We demonstrate mobile robots to laboratories and at open days, and our present machines stop at the first staircase. We need a small stair-climbing robot on wheels that an operator can carry in, switch on and drive up an ordinary flight.

1. Front first, it climbs single steps up to 212 mm and flights from 150 mm rise by 300 mm tread to 180 by 280. Tyre friction is 0.7, as for rubber on dry concrete.
2. It comes down the same flights without tipping over.
3. It turns round on a landing 900 mm square.
4. It covers level floor at 0.15 m/s or more.
5. One charge lasts an hour of steady climbing. The battery charges in place and can be changed without tools.
6. Ready to drive, it fits a transport case of 700 by 520 by 370 mm inside, and weighs no more than 5.5 kg.
7. An operator in sight drives it by radio. It carries no load and needs no sensors that look outward.
8. It works indoors and on dry paths. Dust and a few drips must not reach the electronics, but it need not stand rain.
9. We need ten a year. The maker is a small prototype workshop, so no piece may depend on a mould or press tool of its own.
10. One fitter with hand tools assembles it, and can change a failed drive motor without taking the body apart.

**Design reasoning**

**What the stairs ask**

The mass was first estimated at 4 kg. Adding up the pieces gives nearer 4.6 kg, so the climbing forces use 45 N. Strength is checked with the full 5.5 kg, rounded up to 55 N, landing on one wheel.

**1. Small wheels on moving legs**

A plain cart needs its axles above the step. That means wheels over 424 mm across, and the case is 370 mm high. Powered hips would have to hold 55 N × 0.123 m = 6.8 N m each. I use 85 mm wheels on unpowered legs and let the ground move them.

**2. Four driven wheels in a rhombus**

A wheel on a riser lifts itself by friction, pressed on by the traction of the others. With friction 0.7, the lift is 0.7 × 0.7 = 0.49 of the load on the other wheels.

- In a rectangle, two wheels meet the riser together. They carry 22 N and get 11 N of lift.
- In a rhombus, the front wheel meets it alone. It carries 14.5 N and gets 0.49 × 30.5 = 15 N. This just works.

**3. One suspension freedom**

The upper side links and the upper front link are keyed to one shaft and form a see-saw. A crossed push rod between two 30 mm cranks turns the rear shaft the opposite way. Both end wheels therefore rise while the side wheels drop, and all four stay on the ground.

Each leg hangs on a parallelogram. On a single arm, 29° of swing would tilt the steering axis and move it 42.5 × tan 29° = 24 mm off the tyre's contact.

The end links are 123 mm long and the side links 153 mm. Side and rear axles then stand 260 mm apart, less than the 280 mm tread, so they meet their risers in turn.

The worst travel is a 212 mm step taken rear first. The side axles then stand about 121 mm off the line of the end axles. With 12 mm difference in leg length, the links swing asin(133/276) = 29°. Rubber buffers stop them there.

**4. A spring that unloads the side wheels**

Without a spring the side wheels carry 45 × 123/276 = 20 N, but get only 0.49 × 25 = 12 N of lift. They would spin at the riser.

A 1.4 N/mm tension spring pulls a 40 mm lever on the main shaft. Its moment is 1.0 N m on the level and 79 N × 36 mm = 2.8 N m at the upper stop. The side wheels then carry about 16 N on the level and an estimated 10 N on a 212 mm step. Three anchor holes 9 mm apart change the preload by about a fifth.

**5. Shafts, links and frame**

- The main shaft is 7075 aluminium, 12 mm between the frame plates and 10 mm outside. With 55 N on one side wheel it carries 8.4 N m of torque at the crank's key seat. The wheel bends it there with 5.4 N m and the push rod, roughly at right angles, with 3.9 N m. That is about 120 MPa, against roughly 500 MPa yield. The key seat's corners raise it to some 300 MPa; the shock of a landing and fatigue have still to be worked out.
- Links are milled 6061, 14.5 mm thick. With their bush flanges they fill the 17 mm inside of a 20 mm square leg tube, with 0.5 mm of play.
- Two 3 mm sheet plates, 210 mm apart inside, carry both shafts in flanged ball bearings. The electronics tray ties them together.

**6. Wheel drives**

All four wheels use the same 25 mm planetary gearmotor, rated 0.8 N m with a 1.5 N m peak. The front wheel on a riser needs 14.5 N × 42.5 mm = 0.62 N m. The rear wheel works hardest, at an estimated 0.66 N m through a flight and 1.5 N m for a moment at each riser.

- End motors lie on the axle line. An arm with a ball bearing supports the hub beyond the wheel.
- Side motors stand upright under the leg tube and drive through steel mitre gears. Their leads run up inside the tube and no bare motor tail faces the nosings. The price is a gear pair and shims in each leg.

**7. Steering both ends**

Each end turns 90° either way, so the side wheels can spin the robot in place. A standard servo rides in the steered bracket and rolls its 22-tooth gear round an equal fixed gear, so its 180° covers the range. On the level, pivoting a tyre takes at most 0.7 × 14.5 N × 16 mm = 0.16 N m, against 0.4 N m rated. The kingpin runs in two ball bearings, and its screw clamps their inner rings to a steel shoulder.

Between bare gears the servo could press a finger with 1.3 N m / 16.5 mm = 79 N. The bracket therefore fills the notch on either side of the mesh to within 1 mm of the teeth, and the servo gear's disc covers it from above. These blocks stay within 31 mm of the kingpin's axis. At full lock with the leg fully raised they pass about 16 mm from the links' shroud.

**8. Battery, board and leads**

An 11.1 V, 2.2 Ah pack holds 24.4 Wh; an hour at 20 W takes 20 Wh. It lies low and well forward, which eases the rear wheel's work, behind a door with two thumb screws. A charging socket sits beside the main switch.

The hood is open above the end decks, so the board has its own cover. End leads run along the lower links and hang in a bow with slack for full lock. Side leads part at a connector under the lower link.

Unbroken, an end motor's pair would have to be unsoldered, or hoods and board cover taken off. It therefore parts at a connector on top of the lower link, inside the shroud, where neither tyre nor riser reaches. With the leg fully raised the links are still 35 × cos 29° − 8 = 23 mm apart; connector and tie take 5 mm.

**Making ten a year**

- Hoods, decks, covers, tray, gear cases, sleeves and brackets: PA12, printed from powder. Seats for bearings and motors are milled afterwards.
- Flanks, floor and frame plates: 5052 sheet, laser-cut; flanks and frame plates are then bent. Bearing seats in the frame plates are made in a jig after bending.
- Shafts, axles, pins, hubs and spacers: turned. The bodies of shafts and pivot axles are ground.
- Links, cranks and spring lever: milled from plate; keyed bores are broached.
- Leg tubes: sawn from stock, notched and reamed.
- Bought: motors, servos, wheels, mitre gears, bearings, bushes, rod ends, battery and receiver.

**Assembly and service**

1. Stand shafts, end links and end axles in the near frame plate, then close with the far plate.
2. Fit the side axle, cranks and push rod. Fit the lever, and hook on the spring where it is slackest.
3. Add tray with board, decks, floor and flanks.
4. Build the side legs on the bench, slide them on and join their leads. Build and pin on the end legs, lay and join their leads, then add shrouds and end covers.
5. Lay the other leads, fit the board cover and hoods, and plug in the battery last.

To change a side motor, take off its wheel, cut the ties on its leads and part its connector. Then lift out the tube's foam plug, undo the four screws into the sleeve and draw the gear case down with the motor. On the bench, take off hub, cap and wheel axle, take the gear off the motor's shaft and undo the motor's two screws behind the case plugs. For an end motor, take off the end cover and the links' shroud; the body stays closed. Cut the connector's tie and the one outboard of it, and part the connector. Open the releasable tie on the steering bracket and take the motor's pair out of its slit sleeve. The motor comes out of its clamp after the arm, wheel and hub are off. A spare has its leads and half of the connector put on beforehand.

**Check against the brief**

1. Climbing: to be tested. Estimated friction needed is 0.66 on the 212 mm step and 0.69 on 180 by 280, so there is almost no margin. If it slips at 0.7, the spring's preload or the link lengths must change.
2. Descent: to be tested. Slippery flights should be taken rear first.
3. Landing: met. The swept circle is about 712 mm, including an end motor's leads.
4. Speed: met on the level. Unloaded it is 0.185 m/s, and 0.165 m/s with the pack down to 9.9 V. Even then only a drag of about 17 N would slow it to 0.15 m/s, far more than rolling takes.
5. Endurance: missed on paper. Only about 80 % of the pack's 24.4 Wh should be used, 19.5 Wh for 20 Wh. The 20 W is to be tested; unless it proves lower, the pack must grow to 25 Wh or more. Charging in place and changing without tools: met.
6. Size: met, 621 by 458 by 326 mm. Mass: met by the sum of pieces, 4.6 of 5.5 kg; to be weighed.
7. Radio control: the receiver is fitted, but a handset isn't among the pieces yet and must be added.
8. Dust: missed as drawn. Drips: to be tested. The joints have no boots and the steering gears are open; only their mesh is guarded, against fingers. Dust can also enter by the air slots of the board's cover, so these need a filter or the board a protective coating.
9. No moulds or press tools: met.
10. Hand-tool assembly: met, with a vice for the press fits and a soldering iron. Side motor change: met. End motor change: met, since its pair parts on the lower link and hoods and board cover stay on.

Weak spots:

- Treads of 260 mm and less are too short for this wheelbase.
- With 10 N on the side wheels, the righting moment is only 10 × 0.228 = 2.3 N m. Steep slopes are taken straight, not across. On a flight it could still tip and tumble onto someone below, so its instructions have the operator drive from above it, with the flight below closed off. This stays open: the slope at which it tips must be worked out, and the buyer asked whether flights can be closed. If it tips too soon, the side wheels must stand wider; the case leaves 62 mm.
- An end motor's tail meets a riser from about 27° of steer, so stairs are taken straight too.
- The rear wheel's estimated peak equals what its motor is allowed to give. It needs a stronger gearmotor, or a higher current limit if the gearbox bears it.

The stair instructions go with each robot, on a card:

- Close off the flight below the robot. Stand above it, both going up and coming down.
- Climb front first, and only dry flights from 150 mm rise by 300 mm tread to 180 by 280, or single steps up to 212 mm.
- Line it up before the first step. On the flight, steer only as much as keeps it straight, and never turn.
- Come down only flights and steps of these sizes, and slippery ones rear first.

design.py (build123d, millimetres) builds the pieces and their assembly, and ends with product, the parts list, where each made piece names the folder of its shop programs. Its other words: bodies: what moves as one, the first standing still; joins: how the copies of a body hold; joints: a tree, each at 0 in the pose drawn; flexible: thin and springy; stops: copies that meet at the end of a range; loops: pins that close a linkage; couples: gears, screws, belts and cables; rolls: how it runs on the floor; springs: their two ends; cables: drawn only; order: each copy with the way it comes from, and how far; show: about six seconds of the product at work; along: threaded on before the wire is fixed; yearly: how many are made in a year; spec: the ratings, loads, sizes and flows of such a product; drives: what moves each axis. Part 1 of 4:

FILE: design.py
"""A stair-climbing rover on four driven wheels in a rhombus.

Every leg hangs on a parallelogram. The upper side links and the upper front link are keyed to one
shaft and make a see-saw; a crossed push rod takes the motion to the rear. So the suspension has one
freedom, moved by the ground. A spring presses the end wheels down, the harder the higher they stand:
they push while the side wheels climb, and keep it upright going down. Both end wheels steer. The
front is at -x.

Front first it climbs steps up to 212, and stairs from 150 x 300 to 180 x 280, at a tyre friction of 0.7
(rubber on dry concrete). Shorter treads ask more, 0.77 at 170 x 275 and 0.86 at 175 x 270, and those of
260 and less are too short for its wheelbase. Slippery flights it goes down rear first. The rear wheel
works hardest: 0.66 N m through a flight, within its motor's 0.8, and 1.5 for a moment at each riser.
"""
from collections import defaultdict
from math import acos, asin, copysign, cos, degrees, hypot, pi, radians, sin, sqrt, tan

from build123d import *


X, Y, Z = Vector(1, 0, 0), Vector(0, 1, 0), Vector(0, 0, 1)
BOTH = (1, -1)
MIN_Z = (Align.CENTER, Align.CENTER, Align.MIN)

# ---- Skeleton. Heights on the body count from the line through both upper shafts.
SHAFT_X = 145  # both upper shafts, from the middle
END_SPAN, SIDE_SPAN = 123, 153  # links, pin to pin: unequal, so that side and rear axles stand 260 apart, less than a tread, and meet their risers in turn
SIDE_DROP, END_DROP = 176, 164  # upper pin to wheel axle
SIDE_PITCH, END_PITCH = 56, 35  # upper to lower link
LEG_Y, WHEEL_Y = 173, 212  # middle of the side legs and of their wheels
WHEEL_D, WHEEL_W = 85, 32
SWING = 29  # each way from level links, for a step of 212 with either end first
STEER = 90
STANCE = degrees(asin((END_DROP - SIDE_DROP) / (END_SPAN + SIDE_SPAN)))
SHAFT_Z = WHEEL_D / 2 + SIDE_DROP + SIDE_SPAN * sin(radians(STANCE))

# ---- Fasteners
CLEAR = {3: 3.4, 4: 4.5, 5: 5.5}
PITCH = {3: 0.5, 4: 0.7, 5: 0.8, 12: 1}
SUNK_HEAD = {3: 6.72, 4: 8.96}  # ISO 10642
BUTTON_HEAD = {3: (5.7, 1.65, 2), 4: (7.6, 2.2, 2.5), 5: (9.5, 2.75, 3)}  # ISO 7380: across, high, key
CAP_HEAD = {3: (5.5, 3, 2.5), 5: (8.5, 5, 4)}  # ISO 4762
INSERT_D, INSERT_L, INSERT_HOLE = 4, 4, 5.5
WASHER_M3, WASHER_M4, WASHER_M5 = (3.2, 9, 0.8), (4.3, 12, 1), (5.3, 15, 1.2)  # DIN 9021: bore, outside, thick
WHEEL_WASHER, KING_WASHER = (4.3, 9, 0.8), (5.3, 10, 1)  # ISO 7089
LOCKING_NUT = {4: (7, 3.2, 5), 5: (8, 4.7, 6.2)}
CLINCH_HOLE, TAPPING_PILOT = 4.2, 2.3
KEY = {6: (2, 1.2, 1), 10: (3, 1.8, 1.4), 12: (4, 2.5, 1.8)}  # DIN 6885 by shaft: square, depth in the shaft, depth in the hub
CLIP_GROOVE, CLIP_T, GROOVE_W = {10: 9.6, 12: 11.5}, 1, 1.1  # DIN 471
DOWEL = (3, 10)  # ISO 2338
LEAD_IN = 0.4
FIT = 0.04  # comes off shafts that run in bushes or slide into hubs
SLIDE = 0.01  # comes off g6 journals, which go into their ball bearings by hand
PRINT_FIT = 0.3  # round printed sockets and spigots
PRESS, SEAT_PRESS, SOFT_PRESS = 0.005, 0.01, 0.05  # interference of k5 journals, of N7 seats, and where one part is plastic

# ---- Shell
SHEET, SHEET_R = 1, 1.5
BODY_END, BELLY_Z = 186, -71
FLANK_Y, FLANK_LEAN, BILGE = 157, 2.5, 8
FLANK_CORNER = ((BODY_END, 13), (175, 27), (168, 27))
FLANK_FOOT_Y = 115
LEDGE, LEDGE_END, LEDGE_SCREW = 22, 146, 14  # the flange under the hood
SHAFT_HOLE, SPACER_HOLE, HOLE_DEPTH = 16, 15, 12
GROMMET_AT, GROMMET_HOLE, GROMMET_BORE = (-127, -53), 10, 3.5  # beside the lower link's pivot; the hole passes a motor's plug
FLOOR_Y, FLOOR_Z = 125, BELLY_Z + 2 * SHEET
FLOOR_SCREW_Y, FLOOR_SCREWS_X = 120, (-114, -38, 38, 114)
FLOOR_NOTCH_X = 134
HOOD_WALL, HOOD_SLOPE = 2.5, 39
EAVE_X, EAVE_Y, EAVE_Z = 174, 157.5, 32
CREASE_Y, CREASE_X = 65, (-19, 84)
ROOF_Y, ROOF_Z, ROOF_X = 27, 114, (-45, 105)
CREASE_Z = EAVE_Z + (EAVE_Y - CREASE_Y) * tan(radians(HOOD_SLOPE))
FLANK_TOP = EAVE_Z + (EAVE_Y - FLANK_Y) * tan(radians(HOOD_SLOPE)) - HOOD_WALL / cos(radians(HOOD_SLOPE))
BILGE_Y = FLANK_Y - (FLANK_TOP - BELLY_Z - BILGE) * tan(radians(FLANK_LEAN))
SEAM_X, SEAM_W = 71, 4
LAP, LAP_WALL, LAP_Y = 18, 1.5, 134
HOOD_RIBS_X, HOOD_RIB = (-12, 45), (3, 14)
HOOD_SCREWS_X = (-143, -85, -27, -3, 63, 79, 143)
DECK_WALL, DECK_X, DECK_KNEE = 2, 174, 22
SHELF_X, SHELF_Z, DECK_BACK = 127, 83, 96  # the rear deck rises steeply to a shelf
RAMP_X, RAMP_Z = 100, 70  # the front deck is a flatter ramp
SHELF_Y = 70
CHEEK_Z, CHEEK_Y, CHEEK_X, DECK_RIM, DECK_GAP = 27, 130, 152, 8, 1.8
GUARD = ((146, 75), (184, 30), (BODY_END, FLOOR_Z))
GUARD_Y, GUARD_R, SLOT_Y, SLOT_TOP = 25, 2.5, 21, 72
DECK_VENT, DECK_VENT_Z, DECK_VENTS_Y = 7, 44, (70, 115)
DECK_SCREW_X, DECK_SCREW_Z, BOSS = 165, 1, 10

# ---- Covers, in the frame of the link or leg that carries them
SIDE_COVER = ((-42, 21), (84, 61), (162, 59), (162, -48), (114, -66), (-43, -63))
SIDE_SEAM = ((-9, -68), (54, -6), (164, -6))
SIDE_COVER_Y, SIDE_COVER_WALL, SIDE_SCREWS_X = 189, 2.5, (50, 120)
COVER_SPINE, COVER_HUB, COVER_GAP, SCREW_WELL, WELL_DEPTH = 4, 16, 2, 6.2, 5
SEAM_GROOVE = (1.2, 0.6)
END_COVER = ((-101, 69), (-86, 78), (13, 29), (13, -48), (-16, -57), (-56, -57))
END_SEAM, NOSE_SEAM_Z = ((15, -20), (-50, 22), (-92, 22)), -18
END_COVER_Y, COVER_WALL, NOSE_R, NOSE_EDGE, ROOF_START = 18, 2.5, 22, 1.5, -44
COVER_BOSS = 11
SHROUD = ((16, 19), (77, 19), (77, -43), (57, -47), (37, -55), (37, -20), (16, -8))  # its lobe is short, to clear the steered bracket at full lift
SHROUD_Y, SHROUD_WALL = 13.5, 1.6
SHROUD_SCREWS_X, SHROUD_BOSS, SHROUD_SEAT = (30, 69), 10, 3

# ---- Frame and coupling
FRAME_Y, FRAME_T, FRAME_R = 105, 3, 4
FRAME_END, FRAME_TOP, FRAME_LOW, FRAME_TAPER = 171, 16, -65, (17, 45)
SADDLE_X, SADDLE_Z, HORN_X = 95, -22, 113
FOOT_X, FOOT_Y, RELIEF = 122, 126, 4
WINDOWS_X, WINDOW_H, WINDOW_Z = ((-133, -87), (-69, -30), (7, 69), (87, 133)), 24, -41
SHAFT_D, JOURNAL_D = 12, 10
SHAFT_BEARING, BEARING_FLANGE = (10, 19, 5), (21, 1)  # F6800
SHAFT_PLAY = 0.2
SHOULDER_Y = FRAME_Y - BEARING_FLANGE[1] - SHAFT_PLAY
AXLE_D, SPIGOT_D, SPIGOT_L = 10, 7, 2.5
END_THREAD = 11  # M5 in the ends of shafts and axles
TUBE, TUBE_WALL, TUBE_TOP, NOTCH = 20, 1.5, 11, 2
SIDE_NOTCHES, END_NOTCHES = ((-14, TUBE_TOP), (-76, -42)), ((-13, TUBE_TOP), (-48, -22))
PIN_D, PIN_L = 6, 19.9
PIN_BUSH, AXLE_BUSH = (PIN_D, 8, 6, 12), (AXLE_D, 12, 7, 18)  # bore, outside, length, flange
BUSH_FLANGE, END_PLAY, TUBE_PLAY = 1, 0.2, 0.5
BUSH_CLOSING = 0.08  # a loose bush's bore is this much over size
LINK_T = TUBE - 2 * TUBE_WALL - 2 * BUSH_FLANGE - TUBE_PLAY
LINK_HALF = LINK_T / 2 + BUSH_FLANGE + END_PLAY / 2
HUB_R, EYE_R, SHANK, LINK_FILLET = 10, 7, 8, 6
SPACER_D, SPACER_BORE = 14, 10.2
SPACER_L = LEG_Y - LINK_HALF - FRAME_Y - FRAME_T
SIDE_AXLE_Y = LEG_Y + LINK_HALF + END_PLAY
CRANK, CRANK_T, CRANK_W = 30, 10, 12
LINK_KEY_L, CRANK_KEY_L = 12, 10
SEAT_END, SHAFT_RING = FRAME_Y + FRAME_T + 1, (10.1, 12, 4)  # the ring bears on the inner ring alone
STACK_Y = SEAT_END + SHAFT_RING[2]  # from here to a side link the main shaft carries a crank or the spring's lever, and two spacers
SHAFT_SPACER_L = (LEG_Y - LINK_T / 2 - END_PLAY - STACK_Y - CRANK_T) / 2
CRANK_Y, LEVER_Y = STACK_Y + CRANK_T / 2, STACK_Y + SHAFT_SPACER_L + CRANK_T / 2
CRANK_LEAN = degrees(asin(CRANK / SHAFT_X))  # both cranks stand square to the push rod at level links
ROD_SPAN = 2 * sqrt(SHAFT_X**2 - CRANK**2)
ROD_D, ROD_THREAD = 8, 14
ROD_END_D, ROD_END_W, BALL_D, BALL_W, ROD_END_L, ROD_END_NECK, ROD_END_OUT = 18, 6, 11, 8, 33, 13, 22
ROD_L = ROD_SPAN - 2 * ROD_END_OUT
ROD_Y = CRANK_Y + CRANK_T / 2 + BALL_W / 2
BUFFER_D, BUFFER_BORE, BUFFER_L, BUFFER_R = 12, 5.2, 12, 24
BUFFER_ANGLE = SWING + degrees(asin((CRANK_W + BUFFER_D) / 2 / BUFFER_R))
BUFFERS = [(-SHAFT_X + BUFFER_R * sin(radians(CRANK_LEAN - s * BUFFER_ANGLE)), -BUFFER_R * cos(radians(CRANK_LEAN - s * BUFFER_ANGLE))) for s in BOTH]

# ---- Suspension spring, between the near frame plate and its flank
LEVER, ANCHOR_R, ANCHOR_DIP = 40, 160, 12  # from the main shaft to the lever's post, and to the frame's, which lies so many degrees lower
ANCHOR_STEP = 9  # a hole on either side of the frame's post takes the preload a fifth down or up
DEAD_CENTRE = 22  # with the end links so far down, the lever points at the frame's post
LEVER_DIP = ANCHOR_DIP + DEAD_CENTRE
ANCHORS = [(-SHAFT_X + r * cos(radians(ANCHOR_DIP)), -r * sin(radians(ANCHOR_DIP))) for r in (ANCHOR_R - ANCHOR_STEP, ANCHOR_R, ANCHOR_R + ANCHOR_STEP)]
ANCHOR_X, ANCHOR_Z = ANCHORS[1]
SPRING_WIRE, SPRING_D, SPRING_COILS, SPRING_FREE = 1.8, 14, 36, 89  # 1.4 N/mm: 53 N at dead centre, 79 N at the upper stop; the side wheels keep 10 N on a step of 212
SPRING_Y = (FRAME_Y + FRAME_T + LEVER_Y - CRANK_T / 2) / 2
POST, POST_GROOVE, POST_HEX, POST_THREAD = (8, 16), (5, 11.5, 14.5), (10, 3), 10
HOOK_IN = (POST_GROOVE[0] + SPRING_WIRE) / 2  # from the middle of a hook's wire to its post's axis
SPRING_L = sqrt(LEVER**2 + ANCHOR_R**2 - 2 * LEVER * ANCHOR_R * cos(radians(DEAD_CENTRE + STANCE))) + 2 * HOOK_IN  # on level ground

# ---- Wheels and motors; heights from here on count from the wheel's axle
RIM_D, RIM_SEAT, RIM_BORE, SPOKE, SPOKES = 62, 59, 56, 2.6, 5
HEX, HEX_FROM, WEB_FROM, WEB_TO = 12, 2, 7, 10  # 12 mm model-car hexagon, from the wheel's middle
TREAD, STUD, STUDS = 1.3, 2.6, 40
MOTOR_D, CAN_D, GEARBOX_L, MOTOR_L = 25, 24.4, 25, 56
MOTOR_PILOT, MOTOR_HOLES, MOTOR_SHAFT, MOTOR_FLAT, MOTOR_SHAFT_L = (9, 2), 17, 6, 2.5, 15  # the planetary gearmotor's face
MOTOR_COLLAR = (8, 3)  # across, and where it ends: gear or hub stops on it
WHEEL_STUD, STUD_RUN_OUT = 4, 2  # M4, through the wheel's web
TERMINAL_X, TERMINAL_L, TAG = 7, 3, (0.6, 2.4)
TAIL_BOSS, TAIL_HOLE, TAIL_HOLES_AT = (6.4, 1), (1.8, 1), (7.5, 4)
TAG_SLEEVE, TAIL_SLEEVE, TAIL_SLEEVE_X, SHRINK_WALL = (3.4, 2.4, 4), (4.2, 2.6, 9), -5, 0.45
MOUNT_WALL, MOTOR_BORE = 2.5, MOTOR_D + PRINT_FIT

# ---- Side legs
SLEEVE_X, SLEEVE_Y, SLEEVE_TOP = 15, (160, 186, 194), 102
BULGE_Z, CASE_TOP, CASE_Y, TONGUE_TOP = (77, 87), 23.5, 157, 36
RECESS_X, RECESS_Z, RECESS_DEPTH, VENT = -7, (57, 67), 2.5, (1.6, 5)
SIDE_MOTOR_Y, SIDE_TUBE_END, SIDE_BOLT_Z = 175.5, 82, 92
TUBE_PLUG, PLUG_SHIFT, PLUG_SLIT, LEAD_HOLE, LEAD_HOLE_Y = (20, 18.5, 4), -0.75, 0.4, 3.2, 4.3  # it lies on the lower notch's edge, where rain runs out of the tube
CAP_T, CAP_PILOT, CAP_BOSS, GEAR_ROOM, KEY_HOLE = 3, 3, 23, 24, 3.5
CAP_RIB = (12, 4, 24)
SUMP_Z, SUMP_END, CASE_PLUG = -6.5, 181, (7, 4.5)  # the gear room's floor is thick where its plugs sit
CASE_SCREW_X, CASE_SCREWS_Z = 10.5, (17, 30)
WHEEL_BEARING, LIP, LIP_BORE = (6, 15, 5), 1.5, 12.5  # 696-2RS
MITRE_M, MITRE_Z, MITRE_FACE, MITRE_BACK, MITRE_HUB, MITRE_SCREW = 1, 20, 4.5, 20, 16, 16.5
MITRE_TOE = 1 - MITRE_FACE / (MITRE_M * MITRE_Z / sqrt(2))
MITRE_FRONT = MITRE_TOE * (MITRE_M * MITRE_Z / 2 + 1.25 * MITRE_M / sqrt(2))
SHIM, WHEEL_AXLE_COLLAR, WHEEL_AXLE_END, WHEEL_AXLE_THREAD = (6.1, 8, 0.5), 8.5, 229, 7
WHEEL_KEY_L, HUB_RING, CLAMP_GAP = 8, (6.1, 8, 2), 0.3  # a shaft ends so far short of what its screw or nut clamps
CAP_Y = SLEEVE_Y[2] - CAP_T
INNER_BEARING_Y = CASE_Y + LIP
OUTER_BEARING_Y = SIDE_MOTOR_Y + MITRE_BACK + SHIM[2]
CAP_END = OUTER_BEARING_Y + WHEEL_BEARING[2] + LIP
WHEEL_AXLE_START = INNER_BEARING_Y + CLAMP_GAP
SIDE_HUB_Y, END_MOTOR_Y = OUTER_BEARING_Y + WHEEL_BEARING[2] + HUB_RING[2], -14
END_HUB_Y, TAIL_Y = END_MOTOR_Y + MOTOR_COLLAR[1], END_MOTOR_Y - MOTOR_L
SIDE_HUB_L, END_HUB_L = WHEEL_Y + WEB_FROM - SIDE_HUB_Y, WEB_FROM - END_HUB_Y
HUB_BORE_L, HUB_SCREWS, HUB_CORNER = 13, (4, 9.5), 1

# ---- End legs
HOUSING_X, HOUSING_Y, HOUSING_Z = 15, 14, (80, 114)
KING_BEARING, KING_BEARINGS_Z, KING_PASSAGE, KING_RELIEF = (8, 16, 5), (62.5, 82), 10.6, 13.5  # 688
WAVE_WASHER, WAVE_ROOM, WAVE_SQUEEZE, SEAT_SLIDE = (12, 15.8, 0.2), 1, 0.2, 0.02  # under the upper bearing, whose outer ring slides
KING_SPACER_D, KING_SPACER_BORE, KING_SPACER_L = 10, 8.1, KING_BEARINGS_Z[1] - KING_BEARINGS_Z[0] - KING_BEARING[2]
END_TUBE_END, END_BOLT_Z = KING_BEARINGS_Z[1] + KING_BEARING[2], 105
NECK_D, NECK_FLAT, KING_HEAD, KING_SHANK, KING_PRESS = 22, 10, (15, 2), 12, 0.08
SHOULDER_WASHER, KING_SHIM = (8.4, 16, 1.6), (8.1, 10, 0.5)  # ISO 7089 M8, and a ring that bears on the inner ring alone
KING_SHOULDER = KING_BEARINGS_Z[0] - KING_SHIM[2] - SHOULDER_WASHER[2]  # it stands proud of the printed crown
KING_TOP = END_TUBE_END - CLAMP_GAP
GEAR_M, GEAR_Z, BACKLASH = 1.5, 22, 0.15
GEAR_FROM, GEAR_TO, DISC_T, COLLAR_Z, WAIST_D, GEAR_SCREW_Z = 62.5, 69.5, 1.6, 73, 28, 76.5
DISC_GAP, DIMPLE = 0.9, (8, 1.5)
MESH_GUARD, MESH_GAP = ((-21, 18), (-22, -10)), 1  # keeps fingers out of the mesh; it ends short of the servo's way in
SERVO_ANGLE = 5  # the servo's axis lies so far inboard of square to the wheel
SERVO_X, SERVO_Y = -GEAR_M * GEAR_Z * sin(radians(SERVO_ANGLE)), -GEAR_M * GEAR_Z * cos(radians(SERVO_ANGLE))
SERVO, SERVO_OFFSET, SERVO_Z = (40, 20, 37), 10, 17  # standard servo case
SERVO_TAB, SERVO_TAB_Z, SERVO_HOLES = (54, 2.5), 44, (49.5, 10)
SERVO_RELIEF, SERVO_LEAD_Z = (3, 6, 4), 21.5  # the lead's moulded strain relief, low on the end beside the spline
LEAD_GROOVE, LEAD_CHANNEL, LEAD_TURN, LEAD_NOTCH = 3.6, 1.8, 3.6, (6.5, 11)  # the notch passes the servo's plug
DRAIN_X, DRAIN_H, BOX_EDGE = (-25, -19), 2, 2
LEAD_SLEEVE, LEAD_SLEEVE_AT, LEAD_SLEEVE_WAY = (4.2, 5.2, 18), (-27, 52), (-0.6, 0, -1)
HORN_D, HORN_Z, HORN_HOLES, HORN_SCREW_Z = 20, (60.5, 63.5), 14, 66.5
CROWN_Z, FORK_R, BOX_Y = (46, 60), 16, (-46, -20)
BOX = ((FORK_R, 0), (FORK_R, CROWN_Z[1]), (-41, CROWN_Z[1]), (-41, 35), (-35, 14), (-24, 8), (-FORK_R, 0))  # its inboard edge stays within the tyre's radius
CLAMP_EAR, CLAMP_SLIT, CLAMP_SCREW_X, CLAMP_END_Y = (-25, -2), (3, 4.2), -20.5, -25
ARM = ((19, 0), (17, CROWN_Z[1]), (-17, CROWN_Z[1]), (-30, 47), (-27, 25), (-17, -8))
ARM_Y, ARM_T, ARM_SCREW_X, ARM_DOWEL_X = 20, 6, 5.5, 11.5
ARM_BEARING, ARM_PLAY = (3, 10, 4), 0.5  # 623-2RS

# ---- Electrics
TRAY_X, TRAY_Y, TRAY_T, BEAM, TRAY_SCREW_Z = 78, 60, 2, (3, 12), -52
BOARD, BOARD_X, BOARD_Z, BOARD_HOLES, BOARD_HOLE = (80, 110, 1.6), -26, -61, (72, 102), 3.2
POST_D = 8
TRAY_Z, TRAY_WINDOW, TRAY_WINDOW_X = FLOOR_Z + TRAY_T, (54, 104), 45
BATTERY, BATTERY_PLAY, CRADLE, CRADLE_GAP = (34, 106, 25), 0.5, (1.5, 14), 20
BAY, BAY_WALL, PAD, PAD_SQUEEZE = (39, 176), 1.5, (30, 16, 3), 1
BATTERY_X, BATTERY_Z = -TRAY_X - (BEAM[0] + BAY[0]) / 2, FLOOR_Z - SHEET  # well forward, which eases the rear wheel's climb
BAY_TOP = BATTERY_Z + BATTERY[2] + PAD[2] - PAD_SQUEEZE
DOOR, DOOR_SCREW_Y, THUMB_SCREW = (47, 200, 1.6), 93, (12, 2.5, 8)  # DIN 653 M3: head across and high, shank
INLET_Y, INLET_FLANGE, INLET_BODY, INLET_HOLES, INLET_BOSS = 72, (34, 16, 2), (16, 8.4, 12), 25, (7, 9)  # XT60 panel socket
PLUG_NOSE, PLUG_GRIP, POLE_PITCH, POLE = (13.6, 6.2, 7.5), 8, 7.2, (4, 4)  # XT60
FUSE_Y, FUSE_D, FUSE_L, FUSE_FLANGE, FUSE_CAP, FUSE_NUT, FUSE_TAG = -72, 12, 20, (15, 2), (12, 9), (15, 3), 5  # panel holder for 5 x 20, M12 x 1
RECEIVER, RECEIVER_AT = (40, 21, 8), (-50, -74)
LID_WALL, LID_GAP, LID_Z, LID_EAR, LID_EAR_T = 1, 1, -28, (-22, 62), 2
LEAD_Z = -38  # the leads run at this height under the board's cover, and out through slots in its skirt
END_SLOT_Y, SWITCH_SLOT_Y, LEAD_SLOT_W = -14, (11, 32), 10
SWITCH_X, SWITCH_Z, SWITCH_BODY, SWITCH_WALL = 108, 95, (19, 12.7), 2
SWITCH_PANEL_Y, SWITCH_SCREW_X, SWITCH_SCREWS_Y = (-32, 13), 101, (-37, 18)
SWITCH_FOOT, SWITCH_BARB = 2.5, 0.7
JACK_Y, JACK_D, JACK_L, JACK_NUT = -21, 8, 13, (13, 4)  # 5.5 x 2.1 barrel socket, M8 x 1
SOCKETS = {  # on the board, from its middle
    "front motor": (-33, -12), "rear motor": (33, -12), "near motor": (-20, -48), "far motor": (-20, 48),
    "front servo": (33, -39), "rear servo": (33, -26), "battery": (18, 48), "switch": (30, 27), "receiver": (-33, -27), "charger": (34, -1)}
SOCKET_H, SOCKET_PITCH, WIRE, CORE, POWER_WIRE = 7, 2.5, 1.6, 1.2, 2.6
TIE, TIES_X = (2.5, 1), (40, 80)
SIDE_TIES_X, CONNECTOR, CONNECTOR_X = (52, 94), (25, 6, 3.6), 73  # along a side leg's lower link
END_CONNECTOR = (60, 3.6)  # on top of an end leg's lower link: along it, and to one side, clear of the servo's lead


# ---- Features that many pieces share
def at(point, way, x_dir=None):
    """A place whose z points along way."""
    return Plane(point, x_dir=x_dir, z_dir=way).location


def polygon(plane, points, radius=0):
    with BuildSketch(plane, mode=Mode.PRIVATE) as sketch:
        with BuildLine():
            Polyline(*points, close=True)
        make_face()
        if radius:
            fillet(sketch.vertices(), radius)
    return sketch.sketch


def side_plane(y):
    return Plane.XZ.offset(-y)


def slab(points, y0, y1, mode=Mode.ADD, radius=0):
    """An outline in x and z, from y0 to y1."""
    extrude(polygon(side_plane(y0), points, radius), y1 - y0, dir=Y, mode=mode)


def block(xs, ys, zs, mode=Mode.ADD):
    with Locations(tuple(sum(v) / 2 for v in (xs, ys, zs))):
        Box(*(abs(v[1] - v[0]) for v in (xs, ys, zs)), mode=mode)


def boss(point, way, d, length, mode=Mode.ADD):
    with Locations(at(point, way)):
        Cylinder(d / 2, length, align=MIN_Z, mode=mode)


def bore(point, way, d, depth, mouth=0):
    """A hole from point along way, with a chamfer at its mouth."""
    boss(point, way, d, depth, Mode.SUBTRACT)
    if mouth:
        with Locations(at(point, way)):
            Cone(d / 2 + mouth, d / 2, mouth, align=MIN_Z, mode=Mode.SUBTRACT)


def countersink(point, way, size, depth):
    bore(point, way, CLEAR[size], depth, (SUNK_HEAD[size] - CLEAR[size]) / 2)


def drilled(point, way, d, depth):
    """A blind hole that ends in the drill's point."""
    bore(point, way, d, depth)
    with Locations(at(Vector(point) + way * depth, way)):
        Cone(d / 2, 0, d / 2 / tan(radians(59)), align=MIN_Z, mode=Mode.SUBTRACT)


def tap_drill(size, depth):
    """Diameter and depth of the hole under a blind thread."""
    return size - PITCH[size], depth + 2 * PITCH[size]


def tapped(point, way, size, depth):
    drilled(point, way, *tap_drill(size, depth))
    bore(point, way, size, depth)


def keyway(d, angle, z0, z1):
    """Through a hub's bore along z, on the side at that angle from +x."""
    width, _, depth = KEY[d]
    with Locations(Rot(0, 0, angle)):
        block((0, d / 2 + depth), (-width / 2, width / 2), (z0, z1), Mode.SUBTRACT)


def key_place(d, z):
    """On the floor of a key's seat in the +x side of a shaft along z."""
    return at((d / 2 - KEY[d][1], 0, z), X, Z)


def key_seat(d, z, length):
    with BuildSketch(key_place(d, z), mode=Mode.PRIVATE) as sketch:
        SlotOverall(length, KEY[d][0])
    extrude(sketch.sketch, KEY[d][0], mode=Mode.SUBTRACT)


def groove_span(z):
    """A circlip's groove runs outward from z."""
    return sorted((z, z + copysign(GROOVE_W, z)))


def clip_groove(d, z):
    z0, z1 = groove_span(z)
    revolve(polygon(Plane.XZ, [(CLIP_GROOVE[d] / 2, z0), (d, z0), (d, z1), (CLIP_GROOVE[d] / 2, z1)]), Axis.Z, mode=Mode.SUBTRACT)


def spin(profile):
    """Revolves (radius, z) about z."""
    revolve(polygon(Plane.XZ, profile), Axis.Z)


def stepped(*steps):
    """The outline of a turned piece from (diameter, z from, z to), lowest first: a high step has a lead-in, a fit's slight one a taper."""
    def corner(d, beside, z, inward):
        if d - beside > 4 * LEAD_IN:
            return [(d / 2 - LEAD_IN, z), (d / 2, z + inward * LEAD_IN)][::inward]
        return [(d / 2, z + inward * LEAD_IN * (0 < d - beside < LEAD_IN))]

    points, sizes = [], [0, *(d for d, *_ in steps), 0]
    for (d, z0, z1), below, above in zip(steps, sizes, sizes[2:]):
        points += corner(d, below, z0, 1) + corner(d, above, z1, -1)
    return [(0, steps[0][1]), *points, (0, steps[-1][2])]


def mirrored(half):
    """A closed outline from its right half."""
    return [*half, *[(-a, b) for a, b in reversed(half)]]


def inset(sketch, wall):
    with BuildSketch(mode=Mode.PRIVATE):
        return offset(sketch, -wall, kind=Kind.INTERSECTION, mode=Mode.PRIVATE)


def groove(line, y, way):
    """The panel line on a cover."""
    with BuildSketch(side_plane(y), mode=Mode.PRIVATE) as sketch:
        with BuildLine():
            FilletPolyline(*line, radius=10)
            offset(amount=SEAM_GROOVE[0] / 2)
        make_face()
    extrude(sketch.sketch, SEAM_GROOVE[1], dir=way, mode=Mode.SUBTRACT)


def flank_points(module, radius, root):
    """Three points (across, up) on the involute flank of a tooth on that pitch radius."""
    base = radius * cos(radians(20))
    involute = lambda r: tan(acos(base / r)) - acos(base / r)
    half = lambda r: (pi * module / 2 - BACKLASH * module) / (2 * radius) + involute(radius) - involute(r)
    return [(r * sin(half(r)), r * cos(half(r))) for r in (max(base, root), radius, radius + module)]


def tooth(plane, module, radius, shift=0):
    """One tooth's outline, pointing along the plane's y."""
    root = radius - 1.25 * module
    low, middle, tip = [(a, b - shift) for a, b in flank_points(module, radius, root)]
    foot, other = (low[0], root - shift - module / 4), lambda p: (-p[0], p[1])
    with BuildSketch(plane, mode=Mode.PRIVATE) as sketch:
        with BuildLine():
            ThreePointArc(low, middle, tip)
            Line(tip, other(tip))
            ThreePointArc(other(tip), other(middle), other(low))
            Polyline(other(low), other(foot), foot, low)
        make_face()
    return sketch.sketch


def spur_wheel(z0, z1, first):
    """The steering gears' wheel; first: the angle of a tooth from +y."""
    radius = GEAR_M * GEAR_Z / 2
    with BuildSketch(Plane.XY.offset(z0), mode=Mode.PRIVATE) as sketch:
        Circle(radius - 1.25 * GEAR_M)
        with PolarLocations(0, GEAR_Z, first):
            add(tooth(Plane.XY, GEAR_M, radius))
    extrude(sketch.sketch, z1 - z0)


# ---- Shell
FLANK_SECTION = [
    (FLANK_FOOT_Y, BELLY_Z), (BILGE_Y - BILGE, BELLY_Z), (BILGE_Y, BELLY_Z + BILGE), (FLANK_Y, FLANK_TOP),
    (FLANK_Y - LEDGE * cos(radians(HOOD_SLOPE)), FLANK_TOP + LEDGE * sin(radians(HOOD_SLOPE)))]
LEDGE_PLANE = Plane((0, FLANK_Y, FLANK_TOP), x_dir=-X, z_dir=(0, sin(radians(HOOD_SLOPE)), cos(radians(HOOD_SLOPE))))  # its y runs up the slope
LEDGE_START = 3  # the ledge's ends taper from here, clear of the bend
FLOOR_HOLES_X = (-DECK_SCREW_X, *FLOOR_SCREWS_X, DECK_SCREW_X)
DOOR_SCREWS = [(BATTERY_X, s * DOOR_SCREW_Y) for s in BOTH]


def bent_section(points, thickness, radius):
    """Sheet of one thickness inside the line of its outer face, across x."""
    with BuildSketch(Plane.YZ, mode=Mode.PRIVATE) as sketch:
        with BuildLine():
            FilletPolyline(*points, radius=radius + thickness)
            offset(amount=thickness, side=Side.LEFT)
        make_face()
    return sketch.sketch


def make_far_flank():
    (_, corner_z), (step_x, step_z), (ledge_x, _) = FLANK_CORNER
    with BuildPart() as flank:
        extrude(bent_section(FLANK_SECTION, SHEET, SHEET_R), BODY_END, both=True)
        slab(mirrored([(BODY_END + 1, BELLY_Z - 1), (BODY_END + 1, corner_z), *FLANK_CORNER, (ledge_x, CREASE_Z)]), 0, EAVE_Y, Mode.INTERSECT)
        for s in BOTH:
            taper = polygon(LEDGE_PLANE, [(s * ledge_x, LEDGE_START), (s * LEDGE_END, LEDGE), (s * LEDGE_END, LEDGE + 1), (s * step_x, LEDGE + 1), (s * step_x, LEDGE_START)])
            extrude(taper, 2 * SHEET, both=True, mode=Mode.SUBTRACT)
        with Locations(*[LEDGE_PLANE.location * Pos(-x, LEDGE_SCREW) for x in HOOD_SCREWS_X]):
            Cylinder(CLINCH_HOLE / 2, 4 * SHEET, mode=Mode.SUBTRACT)
        for x in FLOOR_HOLES_X:
            bore((x, FLOOR_SCREW_Y, BELLY_Z), Z, CLEAR[3], SHEET)
        for (x, z), d in (((-SHAFT_X, 0), SHAFT_HOLE), (GROMMET_AT, GROMMET_HOLE), ((-SHAFT_X, -SIDE_PITCH), SPACER_HOLE)):
            bore((x, EAVE_Y, z), -Y, d, HOLE_DEPTH)
    return flank.part


def other_hand(piece):
    with BuildPart() as part:
        add(piece)
        mirror(about=Plane.XZ, mode=Mode.REPLACE)
    return part.part


def make_near_flank():
    return other_hand(make_far_flank())


def floor_outline():
    with BuildSketch() as sketch:
        RectangleRounded(2 * BODY_END, 2 * FLOOR_Y, 2)
        with Locations((BODY_END, 0), (-BODY_END, 0)):
            RectangleRounded(2 * (BODY_END - FLOOR_NOTCH_X), 2 * SLOT_Y, 4, mode=Mode.SUBTRACT)
        with Locations((BATTERY_X, 0)):  # the battery's hatch
            RectangleRounded(*BAY, 1, mode=Mode.SUBTRACT)
        with Locations(*[(x, s * FLOOR_SCREW_Y) for x in FLOOR_HOLES_X for s in BOTH], *DOOR_SCREWS):
            Circle(CLEAR[3] / 2, mode=Mode.SUBTRACT)
    return sketch.sketch


def make_floor():
    with BuildPart() as floor:
        extrude(floor_outline(), SHEET)
    return floor.part


def hood_body(depth):
    """All that lies under the hood's facets, each moved in by depth."""
    eave, crease, roof = Vector(0, EAVE_Y, EAVE_Z), Vector(0, CREASE_Y, CREASE_Z), Vector(0, ROOF_Y, ROOF_Z)
    facets = [(eave, crease, eave + X), (crease, roof, roof + X)]
    facets += [(eave + X * s * EAVE_X, crease + X * a, roof + X * b) for s, a, b in zip((-1, 1), CREASE_X, ROOF_X)]
    with BuildPart(mode=Mode.PRIVATE) as body:
        block((-BODY_END, BODY_END), (-2 * EAVE_Y, 2 * EAVE_Y), (-depth, ROOF_Z - depth))
        for corners in facets:
            for s in BOTH:
                a, b, c = (Vector(p.X, s * p.Y, p.Z) for p in corners)
                normal = (b - a).cross(c - a).normalized()
                normal = normal if normal.Z > 0 else -normal
                split(bisect_by=Plane(a - normal * depth, z_dir=normal), keep=Keep.BOTTOM)
    return body.part


def hood_skin(outer, inner, xs, half_width):
    plan = [(EAVE_X - 1, EAVE_Y), (1 - EAVE_X, EAVE_Y), (ROOF_X[0] + 1, ROOF_Y), (ROOF_X[0] + 1, -ROOF_Y),
            (1 - EAVE_X, -EAVE_Y), (EAVE_X - 1, -EAVE_Y), (ROOF_X[1] - 1, -ROOF_Y), (ROOF_X[1] - 1, ROOF_Y)]
    with BuildPart(mode=Mode.PRIVATE) as skin:
        add(hood_body(outer))
        add(hood_body(inner), mode=Mode.SUBTRACT)
        extrude(polygon(Plane.XY, plan), 2 * ROOF_Z, dir=Z, mode=Mode.INTERSECT)
        block(xs, (-half_width, half_width), (0, 2 * ROOF_Z), Mode.INTERSECT)
    return skin.part


def hood_screw(x, side):
    """On the hood's outer face, z outward."""
    point, way = LEDGE_PLANE.from_local_coords((-x, LEDGE_SCREW, HOOD_WALL)), LEDGE_PLANE.z_dir
    return Vector(point.X, side * point.Y, point.Z), Vector(0, side * way.Y, way.Z)


def sink_hood_screws(xs):
    for x in xs:
        for side in BOTH:
            point, way = hood_screw(x, side)
            countersink(point, -way, 3, HOOD_WALL)


def make_front_hood():
    with BuildPart() as hood:
        add(hood_skin(0, HOOD_WALL, (-BODY_END, SEAM_X - SEAM_W / 2), 2 * EAVE_Y))
        for x in HOOD_RIBS_X:  # they carry a hand that leans on the roof
            add(hood_skin(HOOD_WALL / 2, HOOD_WALL + HOOD_RIB[1], (x - HOOD_RIB[0] / 2, x + HOOD_RIB[0] / 2), LAP_Y))
        sink_hood_screws(x for x in HOOD_SCREWS_X if x < SEAM_X)
    return hood.part


def make_rear_hood():
    under = HOOD_WALL + PRINT_FIT
    with BuildPart() as hood:
        add(hood_skin(0, HOOD_WALL, (SEAM_X + SEAM_W / 2, BODY_END), 2 * EAVE_Y))
        add(hood_skin(HOOD_WALL / 3, HOOD_WALL, (SEAM_X - SEAM_W / 2 + PRINT_FIT, SEAM_X + SEAM_W), 2 * EAVE_Y))  # the seam's floor
        add(hood_skin(HOOD_WALL / 2, under + LAP_WALL, (SEAM_X - SEAM_W / 4, SEAM_X + LAP / 2), LAP_Y))
        add(hood_skin(under, under + LAP_WALL, (SEAM_X - LAP / 2, SEAM_X), LAP_Y))  # lap under the front hood
        sink_hood_screws(x for x in HOOD_SCREWS_X if x > SEAM_X)
    return hood.part


def deck_shape(top_x, top_z, guard_back):
    """The bulkhead that closes an end, with the guard round the links' slot."""
    side = polygon(Plane.XZ, [(0, 2 * FLOOR_Z), (DECK_X, 2 * FLOOR_Z), (DECK_X, DECK_KNEE), (top_x, top_z), (0, top_z)])
    across = polygon(Plane.YZ, mirrored([(BILGE_Y - BILGE, FLOOR_Z), (BILGE_Y - DECK_GAP, BELLY_Z + BILGE + DECK_GAP / 2), (FLANK_Y - DECK_GAP, CHEEK_Z), (SHELF_Y, SHELF_Z)]))
    with BuildPart(mode=Mode.PRIVATE) as room:
        extrude(inset(side, DECK_WALL), EAVE_Y, both=True)
        extrude(inset(across, DECK_WALL), BODY_END, dir=X, mode=Mode.INTERSECT)
    inside = DECK_X - DECK_WALL / 2
    with BuildPart(mode=Mode.PRIVATE) as guard:
        slab([*GUARD, (inside, FLOOR_Z), (inside, DECK_KNEE), *guard_back], -GUARD_Y, GUARD_Y)
        rims = [Vector((a[0] + b[0]) / 2, s * GUARD_Y, (a[1] + b[1]) / 2) for a, b in zip(GUARD, GUARD[1:]) for s in BOTH]
        fillet([guard.edges().sort_by_distance(point)[0] for point in rims], GUARD_R)
    with BuildPart() as deck:
        extrude(side, EAVE_Y, both=True)
        extrude(across, BODY_END, dir=X, mode=Mode.INTERSECT)
        add(room.part, mode=Mode.SUBTRACT)
        block((0, DECK_BACK), (-EAVE_Y, EAVE_Y), (BELLY_Z, ROOF_Z), Mode.SUBTRACT)
        block((0, DECK_X - DECK_RIM), (-EAVE_Y, EAVE_Y), (BELLY_Z, DECK_KNEE + DECK_WALL), Mode.SUBTRACT)
        for s in BOTH:
            block((0, CHEEK_X), (s * CHEEK_Y, s * EAVE_Y), (BELLY_Z, ROOF_Z), Mode.SUBTRACT)
            block((DECK_SCREW_X - BOSS / 2, inside), (s * (FRAME_Y - BOSS), s * FRAME_Y), (DECK_SCREW_Z - BOSS / 2, DECK_SCREW_Z + BOSS / 2))
            bore((DECK_SCREW_X, s * FRAME_Y, DECK_SCREW_Z), -Y * s, INSERT_D, INSERT_HOLE)
            bore((DECK_SCREW_X, s * CHEEK_Y, DECK_SCREW_Z), Y * s, SCREW_WELL + 1, EAVE_Y - CHEEK_Y)  # screw and key pass here
            block((DECK_SCREW_X - BOSS / 2, inside), (s * FLOOR_SCREW_Y - BOSS / 2, s * FLOOR_SCREW_Y + BOSS / 2), (FLOOR_Z, FLOOR_Z + INSERT_HOLE + DECK_WALL))
            bore((DECK_SCREW_X, s * FLOOR_SCREW_Y, FLOOR_Z), Z, INSERT_D, INSERT_HOLE)
        add(guard.part)
        block((DECK_BACK, BODY_END + 1), (-SLOT_Y, SLOT_Y), (BELLY_Z, SLOT_TOP), Mode.SUBTRACT)
    return deck.part


def make_front_deck():
    return deck_shape(RAMP_X, RAMP_Z, [(RAMP_X - 1, RAMP_Z - 1), (DECK_BACK, RAMP_Z - 1), (DECK_BACK, GUARD[0][1])])


def make_rear_deck():
    slope = Vector(SHELF_X - DECK_X, 0, SHELF_Z - DECK_KNEE)
    vent, outward = Vector(DECK_X, 0, DECK_KNEE) + slope * (DECK_VENT_Z - DECK_KNEE) / slope.Z, Y.cross(slope).normalized()
    with BuildPart() as deck:
        add(deck_shape(SHELF_X, SHELF_Z, [(SHELF_X + 5, GUARD[0][1])]))
        for y in DECK_VENTS_Y:
            for s in BOTH:
                bore(vent + Y * s * y, -outward, DECK_VENT, DECK_WALL)
        for y in SWITCH_SCREWS_Y:  # for the switch's bracket
            boss((SWITCH_SCREW_X, y, SHELF_Z), -Z, POST_D, BOSS)
            bore((SWITCH_SCREW_X, y, SHELF_Z), -Z, TAPPING_PILOT, BOSS)
    return deck.part


# ---- Covers
def make_far_side_cover():
    face, link_face = SIDE_COVER_Y + SIDE_COVER_WALL, LEG_Y + LINK_T / 2
    with BuildPart() as cover:
        slab(SIDE_COVER, SIDE_COVER_Y, face, radius=2)
        groove(SIDE_SEAM, face, -Y)
        block((0, SIDE_SCREWS_X[1]), (link_face + COVER_GAP, SIDE_COVER_Y), (-COVER_SPINE / 2, COVER_SPINE / 2))
        boss((0, SIDE_COVER_Y, 0), -Y, COVER_HUB, SIDE_COVER_Y - link_face - COVER_GAP)
        bore((0, SIDE_COVER_Y, 0), -Y, JOURNAL_D + PRINT_FIT, SIDE_COVER_Y - link_face)
        bore((0, face, 0), -Y, CLEAR[5], SIDE_COVER_WALL)
        for x in SIDE_SCREWS_X:
            boss((x, link_face, 0), Y, BOSS, SIDE_COVER_Y - link_face)
            bore((x, face, 0), -Y, CLEAR[3], face - link_face)
            bore((x, face, 0), -Y, SCREW_WELL, WELL_DEPTH)
        bore((SIDE_SPAN, face, 0), -Y, SCREW_WELL, SIDE_COVER_WALL)  # a key reaches the leg pin's screw
    return cover.part


def make_near_side_cover():
    return other_hand(make_far_side_cover())


def make_end_cover():
    with BuildSketch(side_plane(-END_COVER_Y)) as outline:
        Polygon(*reversed(END_COVER), align=None)
        fillet(outline.vertices().sort_by_distance(END_COVER[2])[0], NOSE_R)
    inner_y, (nose_x, nose_low) = END_COVER_Y - COVER_WALL, END_COVER[3]
    with BuildPart() as cover:
        extrude(outline.sketch, 2 * END_COVER_Y, dir=Y)
        chamfer([e for e in cover.edges() if abs(e.center().Y) > inner_y and e.center().X > END_COVER[1][0] and e.center().Z > nose_low], NOSE_EDGE)
        extrude(inset(outline.sketch, COVER_WALL).moved(Pos(0, COVER_WALL, 0)), 2 * inner_y, dir=Y, mode=Mode.SUBTRACT)
        block((-END_SPAN, ROOF_START), (-inner_y, inner_y), (-END_SPAN, END_SPAN), Mode.SUBTRACT)
        block((-END_SPAN, nose_x - COVER_WALL), (-inner_y, inner_y), (-END_SPAN, 0), Mode.SUBTRACT)
        block((nose_x - SEAM_GROOVE[1], nose_x), (-END_COVER_Y, END_COVER_Y), [NOSE_SEAM_Z + s * SEAM_GROOVE[0] / 2 for s in BOTH], Mode.SUBTRACT)
        for s in BOTH:
            groove(END_SEAM, s * END_COVER_Y, -Y * s)
            for z in (0, -END_PITCH):
                boss((0, s * TUBE / 2, z), Y * s, COVER_BOSS, inner_y - TUBE / 2)
                countersink((0, s * END_COVER_Y, z), -Y * s, 4, END_COVER_Y - TUBE / 2)
    return cover.part


def make_shroud():
    """Rides on the upper end link and hides both links."""
    top, inner_y = SHROUD[0][1], SHROUD_Y - SHROUD_WALL
    with BuildPart() as shroud:
        slab(SHROUD, -SHROUD_Y, SHROUD_Y, radius=2)
        block((0, END_SPAN), (-inner_y, inner_y), (-END_SPAN, top - SHROUD_WALL), Mode.SUBTRACT)
        for x in SHROUD_SCREWS_X:
            block((x - SHROUD_BOSS / 2, x + SHROUD_BOSS / 2), (-inner_y, inner_y), (0, top - SHROUD_WALL))
            block((x - SHROUD_BOSS, x + SHROUD_BOSS), (-(LINK_T + PRINT_FIT) / 2, (LINK_T + PRINT_FIT) / 2), (-SHANK, SHANK / 2), Mode.SUBTRACT)
            bore((x, 0, top), -Z, CLEAR[3], top)
            bore((x, 0, top), -Z, SCREW_WELL, top - SHANK / 2 - SHROUD_SEAT)
    return shroud.part


# ---- Frame and coupling
FRAME_HALF = [(FOOT_X, 2 * FLOOR_Z), (FOOT_X, FLOOR_Z + 3 * FRAME_T), (FOOT_X + RELIEF, FLOOR_Z + 3 * FRAME_T), (FOOT_X + RELIEF, FRAME_LOW), (FRAME_END - FRAME_TAPER[0], FRAME_LOW),
              (FRAME_END, FRAME_LOW + FRAME_TAPER[1]), (FRAME_END, FRAME_TOP - BOSS / 2), (FRAME_END - BOSS / 2, FRAME_TOP), (HORN_X + 2 * BOSS, FRAME_TOP), (HORN_X, 0), (HORN_X, -BOSS), (SADDLE_X, SADDLE_Z)]
FRAME_SEATS = [(s * SHAFT_X, z, d) for s in BOTH for z, d in ((0, SHAFT_BEARING[1] - SEAT_PRESS), (-END_PITCH, SPIGOT_D), (-SIDE_PITCH, AXLE_D))]
FRAME_HOLES = [*[(s * x, z, CLEAR[3]) for x, z in ((DECK_SCREW_X, DECK_SCREW_Z), (TRAY_X, TRAY_SCREW_Z)) for s in BOTH], *[(x, z, BUFFER_BORE) for x, z in BUFFERS],
               *[(-x, z, BUFFER_BORE) for x, z in ANCHORS]]  # the near plate is the far one turned round


def frame_windows():
    with BuildSketch(mode=Mode.PRIVATE) as sketch:
        for x0, x1 in WINDOWS_X:
            with Locations(((x0 + x1) / 2, 0)):
                RectangleRounded(x1 - x0, WINDOW_H, FRAME_R + FRAME_T)
    return sketch.sketch


def make_frame_plate():
    section = [(FRAME_Y, FRAME_TOP + 1), (FRAME_Y, FLOOR_Z), (FOOT_Y, FLOOR_Z)]
    with BuildPart() as plate:
        extrude(bent_section(section, FRAME_T, FRAME_R), FOOT_X, both=True)
        for s in BOTH:
            block((s * FOOT_X, s * FRAME_END), (FRAME_Y, FRAME_Y + FRAME_T), (FRAME_LOW, FRAME_TOP))
        slab(mirrored(FRAME_HALF), 0, EAVE_Y, Mode.INTERSECT)
        with BuildSketch(side_plane(FRAME_Y)):
            with Locations((0, WINDOW_Z)):
                add(frame_windows())
        extrude(amount=-FRAME_T, mode=Mode.SUBTRACT)
        for x, z, d in (*FRAME_SEATS, *FRAME_HOLES):
            bore((x, FRAME_Y, z), Y, d, FRAME_T)
        for x in FLOOR_SCREWS_X:
            bore((x, FLOOR_SCREW_Y, FLOOR_Z), Z, 3, FRAME_T)
    return plate.part


def shaft_steps(near, far):
    """An upper shaft: bearing seats beside the shoulders, and slimmer beyond them."""
    slim, seat = JOURNAL_D - FIT, JOURNAL_D + PRESS
    steps = [(slim, -near, -SEAT_END), (seat, -SEAT_END, -SHOULDER_Y), (SHAFT_D - FIT, -SHOULDER_Y, SHOULDER_Y), (seat, SHOULDER_Y, SEAT_END), (slim, SEAT_END, far)]
    return [s for s in steps if s[2] > s[1]]


def either_side(d, z):
    return [(d, s * z) for s in BOTH]


# Keys are (shaft, z, length), all in one line; circlips (shaft, z of the face toward the hub).
END_LINK_KEY, CRANK_KEY, LEVER_KEY = (SHAFT_D, 0, LINK_KEY_L), (JOURNAL_D, CRANK_Y, CRANK_KEY_L), (JOURNAL_D, -LEVER_Y, CRANK_KEY_L)
SIDE_LINK_KEYS = [(JOURNAL_D, s * LEG_Y, LINK_KEY_L) for s in BOTH]
END_LINK_CLIPS, SIDE_LINK_CLIPS = either_side(SHAFT_D, (LINK_T + END_PLAY) / 2), either_side(JOURNAL_D, LEG_Y + (LINK_T + END_PLAY) / 2)
LOWER_LINK_CLIPS, CRANK_CLIP = either_side(AXLE_D, LINK_HALF), (JOURNAL_D, CRANK_Y + CRANK_T / 2 + END_PLAY)
MAIN_SHAFT = shaft_steps(SIDE_COVER_Y, SIDE_COVER_Y)
MAIN_SHAFT_KEYS, MAIN_SHAFT_CLIPS = [END_LINK_KEY, CRANK_KEY, LEVER_KEY, *SIDE_LINK_KEYS], [*END_LINK_CLIPS, *SIDE_LINK_CLIPS]
REAR_SHAFT = shaft_steps(SEAT_END, CRANK_CLIP[1] + 3)
REAR_SHAFT_KEYS, REAR_SHAFT_CLIPS = [END_LINK_KEY, CRANK_KEY], [*END_LINK_CLIPS, CRANK_CLIP]
END_AXLE = [(SPIGOT_D - FIT, -FRAME_Y - SPIGOT_L, -FRAME_Y), (AXLE_D - FIT, -FRAME_Y, FRAME_Y), (SPIGOT_D - FIT, FRAME_Y, FRAME_Y + SPIGOT_L)]
SIDE_AXLE = [(AXLE_D - FIT, -SIDE_AXLE_Y, SIDE_AXLE_Y)]
PUSH_ROD = [(ROD_D, -ROD_L / 2, ROD_L / 2)]
LEG_PIN = [(PIN_D - FIT, -PIN_L / 2, PIN_L / 2)]

SPACER, SHAFT_SPACER, KING_SPACER = (SPACER_D, SPACER_BORE, SPACER_L), (SPACER_D, SPACER_BORE, SHAFT_SPACER_L), (KING_SPACER_D, KING_SPACER_BORE, KING_SPACER_L)
SHAFT_THREAD = 9


def shaft(steps, thread=0, keys=(), clips=()):
    with BuildPart() as part:
        spin(stepped(*steps))
        if thread:
            tapped((0, 0, steps[0][1]), Z, 5, thread)
            tapped((0, 0, steps[-1][2]), -Z, 5, thread)
        for key in keys:
            key_seat(*key)
        for clip in clips:
            clip_groove(*clip)
    return part.part


def make_main_shaft():
    return shaft(MAIN_SHAFT, SHAFT_THREAD, MAIN_SHAFT_KEYS, MAIN_SHAFT_CLIPS)


def make_rear_shaft():
    return shaft(REAR_SHAFT, 0, REAR_SHAFT_KEYS, REAR_SHAFT_CLIPS)


def make_end_axle():
    return shaft(END_AXLE, END_THREAD, clips=LOWER_LINK_CLIPS)


def make_side_axle():
    return shaft(SIDE_AXLE, END_THREAD)


def make_push_rod():
    return shaft(PUSH_ROD, ROD_THREAD)


def bush_shape(steps, d):
    with BuildPart() as part:
        spin(stepped(*steps))
        bore((0, 0, steps[0][1]), Z, d, steps[-1][2] - steps[0][1])
    return part.part


def make_leg_pin():
    return bush_shape(LEG_PIN, 4)


def spacer(outside, bore_d, length):
    return bush_shape([(outside, 0, length)], bore_d)


def make_spacer():
    return spacer(*SPACER)


def make_shaft_spacer():
    return spacer(*SHAFT_SPACER)


def link_outline(span):
    with BuildSketch() as sketch:
        Circle(HUB_R)
        with Locations((span, 0)):
            Circle(EYE_R)
        Rectangle(span, SHANK, align=(Align.MIN, Align.CENTER))
        fillet([v for v in sketch.vertices() if abs(abs(v.Y) - SHANK / 2) < 0.01], LINK_FILLET)
    return sketch.sketch


def lever(outline, thickness, bores, through=(), across=(), key_angle=None):
    """A milled lever, flat in x and y. bores and through: (x, d) along z; across: (point, way, d, depth); key_angle: of the first bore's keyway."""
    with BuildPart() as part:
        extrude(outline, thickness / 2, both=True)
        for x, d in bores:
            bore((x, 0, thickness / 2), -Z, d, thickness, LEAD_IN)
            bore((x, 0, -thickness / 2), Z, d, thickness, LEAD_IN)
        for x, d in through:
            bore((x, 0, thickness / 2), -Z, d, thickness)
        for hole in across:
            bore(*hole)
        if key_angle is not None:
            keyway(bores[0][1], key_angle, -thickness / 2, thickness / 2)
    return part.part


# On both upper shafts the keys point along the end link.
SIDE_LINK = dict(bores=[(0, JOURNAL_D), (SIDE_SPAN, PIN_BUSH[1])], through=[(x, 3) for x in SIDE_SCREWS_X], key_angle=180)
END_LINK = dict(bores=[(0, SHAFT_D), (END_SPAN, PIN_BUSH[1])], across=[(Vector(x, SHANK / 2), -Y, 3, SHANK) for x in SHROUD_SCREWS_X], key_angle=0)
LOWER_LINK, END_LOWER_LINK = (dict(bores=[(0, AXLE_BUSH[1]), (span, PIN_BUSH[1])]) for span in (SIDE_SPAN, END_SPAN))
CRANK_HOLES = dict(bores=[(0, JOURNAL_D)], through=[(CRANK, 5)], key_angle=-90 - CRANK_LEAN)
LEVER_HOLES = dict(bores=[(0, JOURNAL_D)], through=[(LEVER, 5)], key_angle=LEVER_DIP - 180)


def make_side_link():
    return lever(link_outline(SIDE_SPAN), LINK_T, **SIDE_LINK)


def make_end_link():
    return lever(link_outline(END_SPAN), LINK_T, **END_LINK)


def make_lower_link():
    return lever(link_outline(SIDE_SPAN), LINK_T, **LOWER_LINK)


def make_end_lower_link():
    return lever(link_outline(END_SPAN), LINK_T, **END_LOWER_LINK)


def crank_outline(throw):
    with BuildSketch() as sketch:
        Circle(HUB_R)
        with Locations((throw / 2, 0)):
            SlotCenterToCenter(throw, CRANK_W)
        fillet([v for v in sketch.vertices() if abs(abs(v.Y) - CRANK_W / 2) < 0.01 and v.X < HUB_R], LINK_FILLET)
    return sketch.sketch


def make_crank():
    return lever(crank_outline(CRANK), CRANK_T, **CRANK_HOLES)


def make_spring_lever():
    return lever(crank_outline(LEVER), CRANK_T, **LEVER_HOLES)


def make_suspension_spring():
    with BuildPart() as spring:
        boss((0, 0, 0), Z, SPRING_D, SPRING_L)
        bore((0, 0, 0), Z, SPRING_D - 2 * SPRING_WIRE, SPRING_L)
        for z in (HOOK_IN, SPRING_L - HOOK_IN):
            bore((0, -SPRING_D / 2, z), Y, POST[0] + 1, SPRING_D)
    return spring.part


# ---- Legs
SIDE_TUBE = dict(bottom=SIDE_TUBE_END - SIDE_DROP, pitch=SIDE_PITCH, notches=SIDE_NOTCHES, bolt=SIDE_BOLT_Z - SIDE_DROP)
END_TUBE = dict(bottom=END_TUBE_END - END_DROP, pitch=END_PITCH, notches=END_NOTCHES, bolt=END_BOLT_Z - END_DROP)


def leg_tube(bottom, pitch, notches, bolt):
    """The upper pin is the origin; the links come in through the notches at -x."""
    with BuildPart() as tube:
        with BuildSketch(Plane.XY.offset(bottom)):
            Rectangle(TUBE, TUBE)
            Rectangle(TUBE - 2 * TUBE_WALL, TUBE - 2 * TUBE_WALL, mode=Mode.SUBTRACT)
        extrude(amount=TUBE_TOP - bottom)
        for zs in notches:
            block((-TUBE, NOTCH - TUBE / 2), (-TUBE, TUBE), zs, Mode.SUBTRACT)
        for z in (0, -pitch):
            bore((0, -TUBE / 2, z), Y, PIN_D, TUBE)
        bore((-TUBE / 2, 0, bolt), X, CLEAR[3], TUBE)
    return tube.part


def make_side_tube():
    return leg_tube(**SIDE_TUBE)


def make_end_tube():
    return leg_tube(**END_TUBE)


def plug_outline():
    with BuildSketch() as sketch:
        with Locations((PLUG_SHIFT, 0)):
            RectangleRounded(*TUBE_PLUG[:2], 1)
        with Locations((0, LEAD_HOLE_Y)):
            Circle(LEAD_HOLE / 2, mode=Mode.SUBTRACT)
            Rectangle(TUBE, PLUG_SLIT, align=(Align.MIN, Align.CENTER), mode=Mode.SUBTRACT)
    return sketch.sketch


def make_tube_plug():
    """Closed-cell foam, slit to go round the leads and held by its own squeeze: it keeps rain off the side motor and the leads off the notch's edge"""
    with BuildPart() as plug:
        extrude(plug_outline(), TUBE_PLUG[2])
    return plug.part


def tube_socket(y, zs, half_x, bolt_z):
    """The leg tube is bonded in with epoxy, which fills its play, and a bolt goes across it."""
    half = (TUBE + PRINT_FIT) / 2
    block((-half, half), (y - half, y + half), zs, Mode.SUBTRACT)
    extrude(polygon(Plane.XY.offset(zs[1]), mirrored([(half + LEAD_IN, y - half - LEAD_IN), (half + LEAD_IN, y + half + LEAD_IN)])), -LEAD_IN, taper=45, mode=Mode.SUBTRACT)
    countersink((half_x, y, bolt_z), -X, 3, 2 * half_x)
    bore((-half_x, y, bolt_z), X, INSERT_D, INSERT_L)
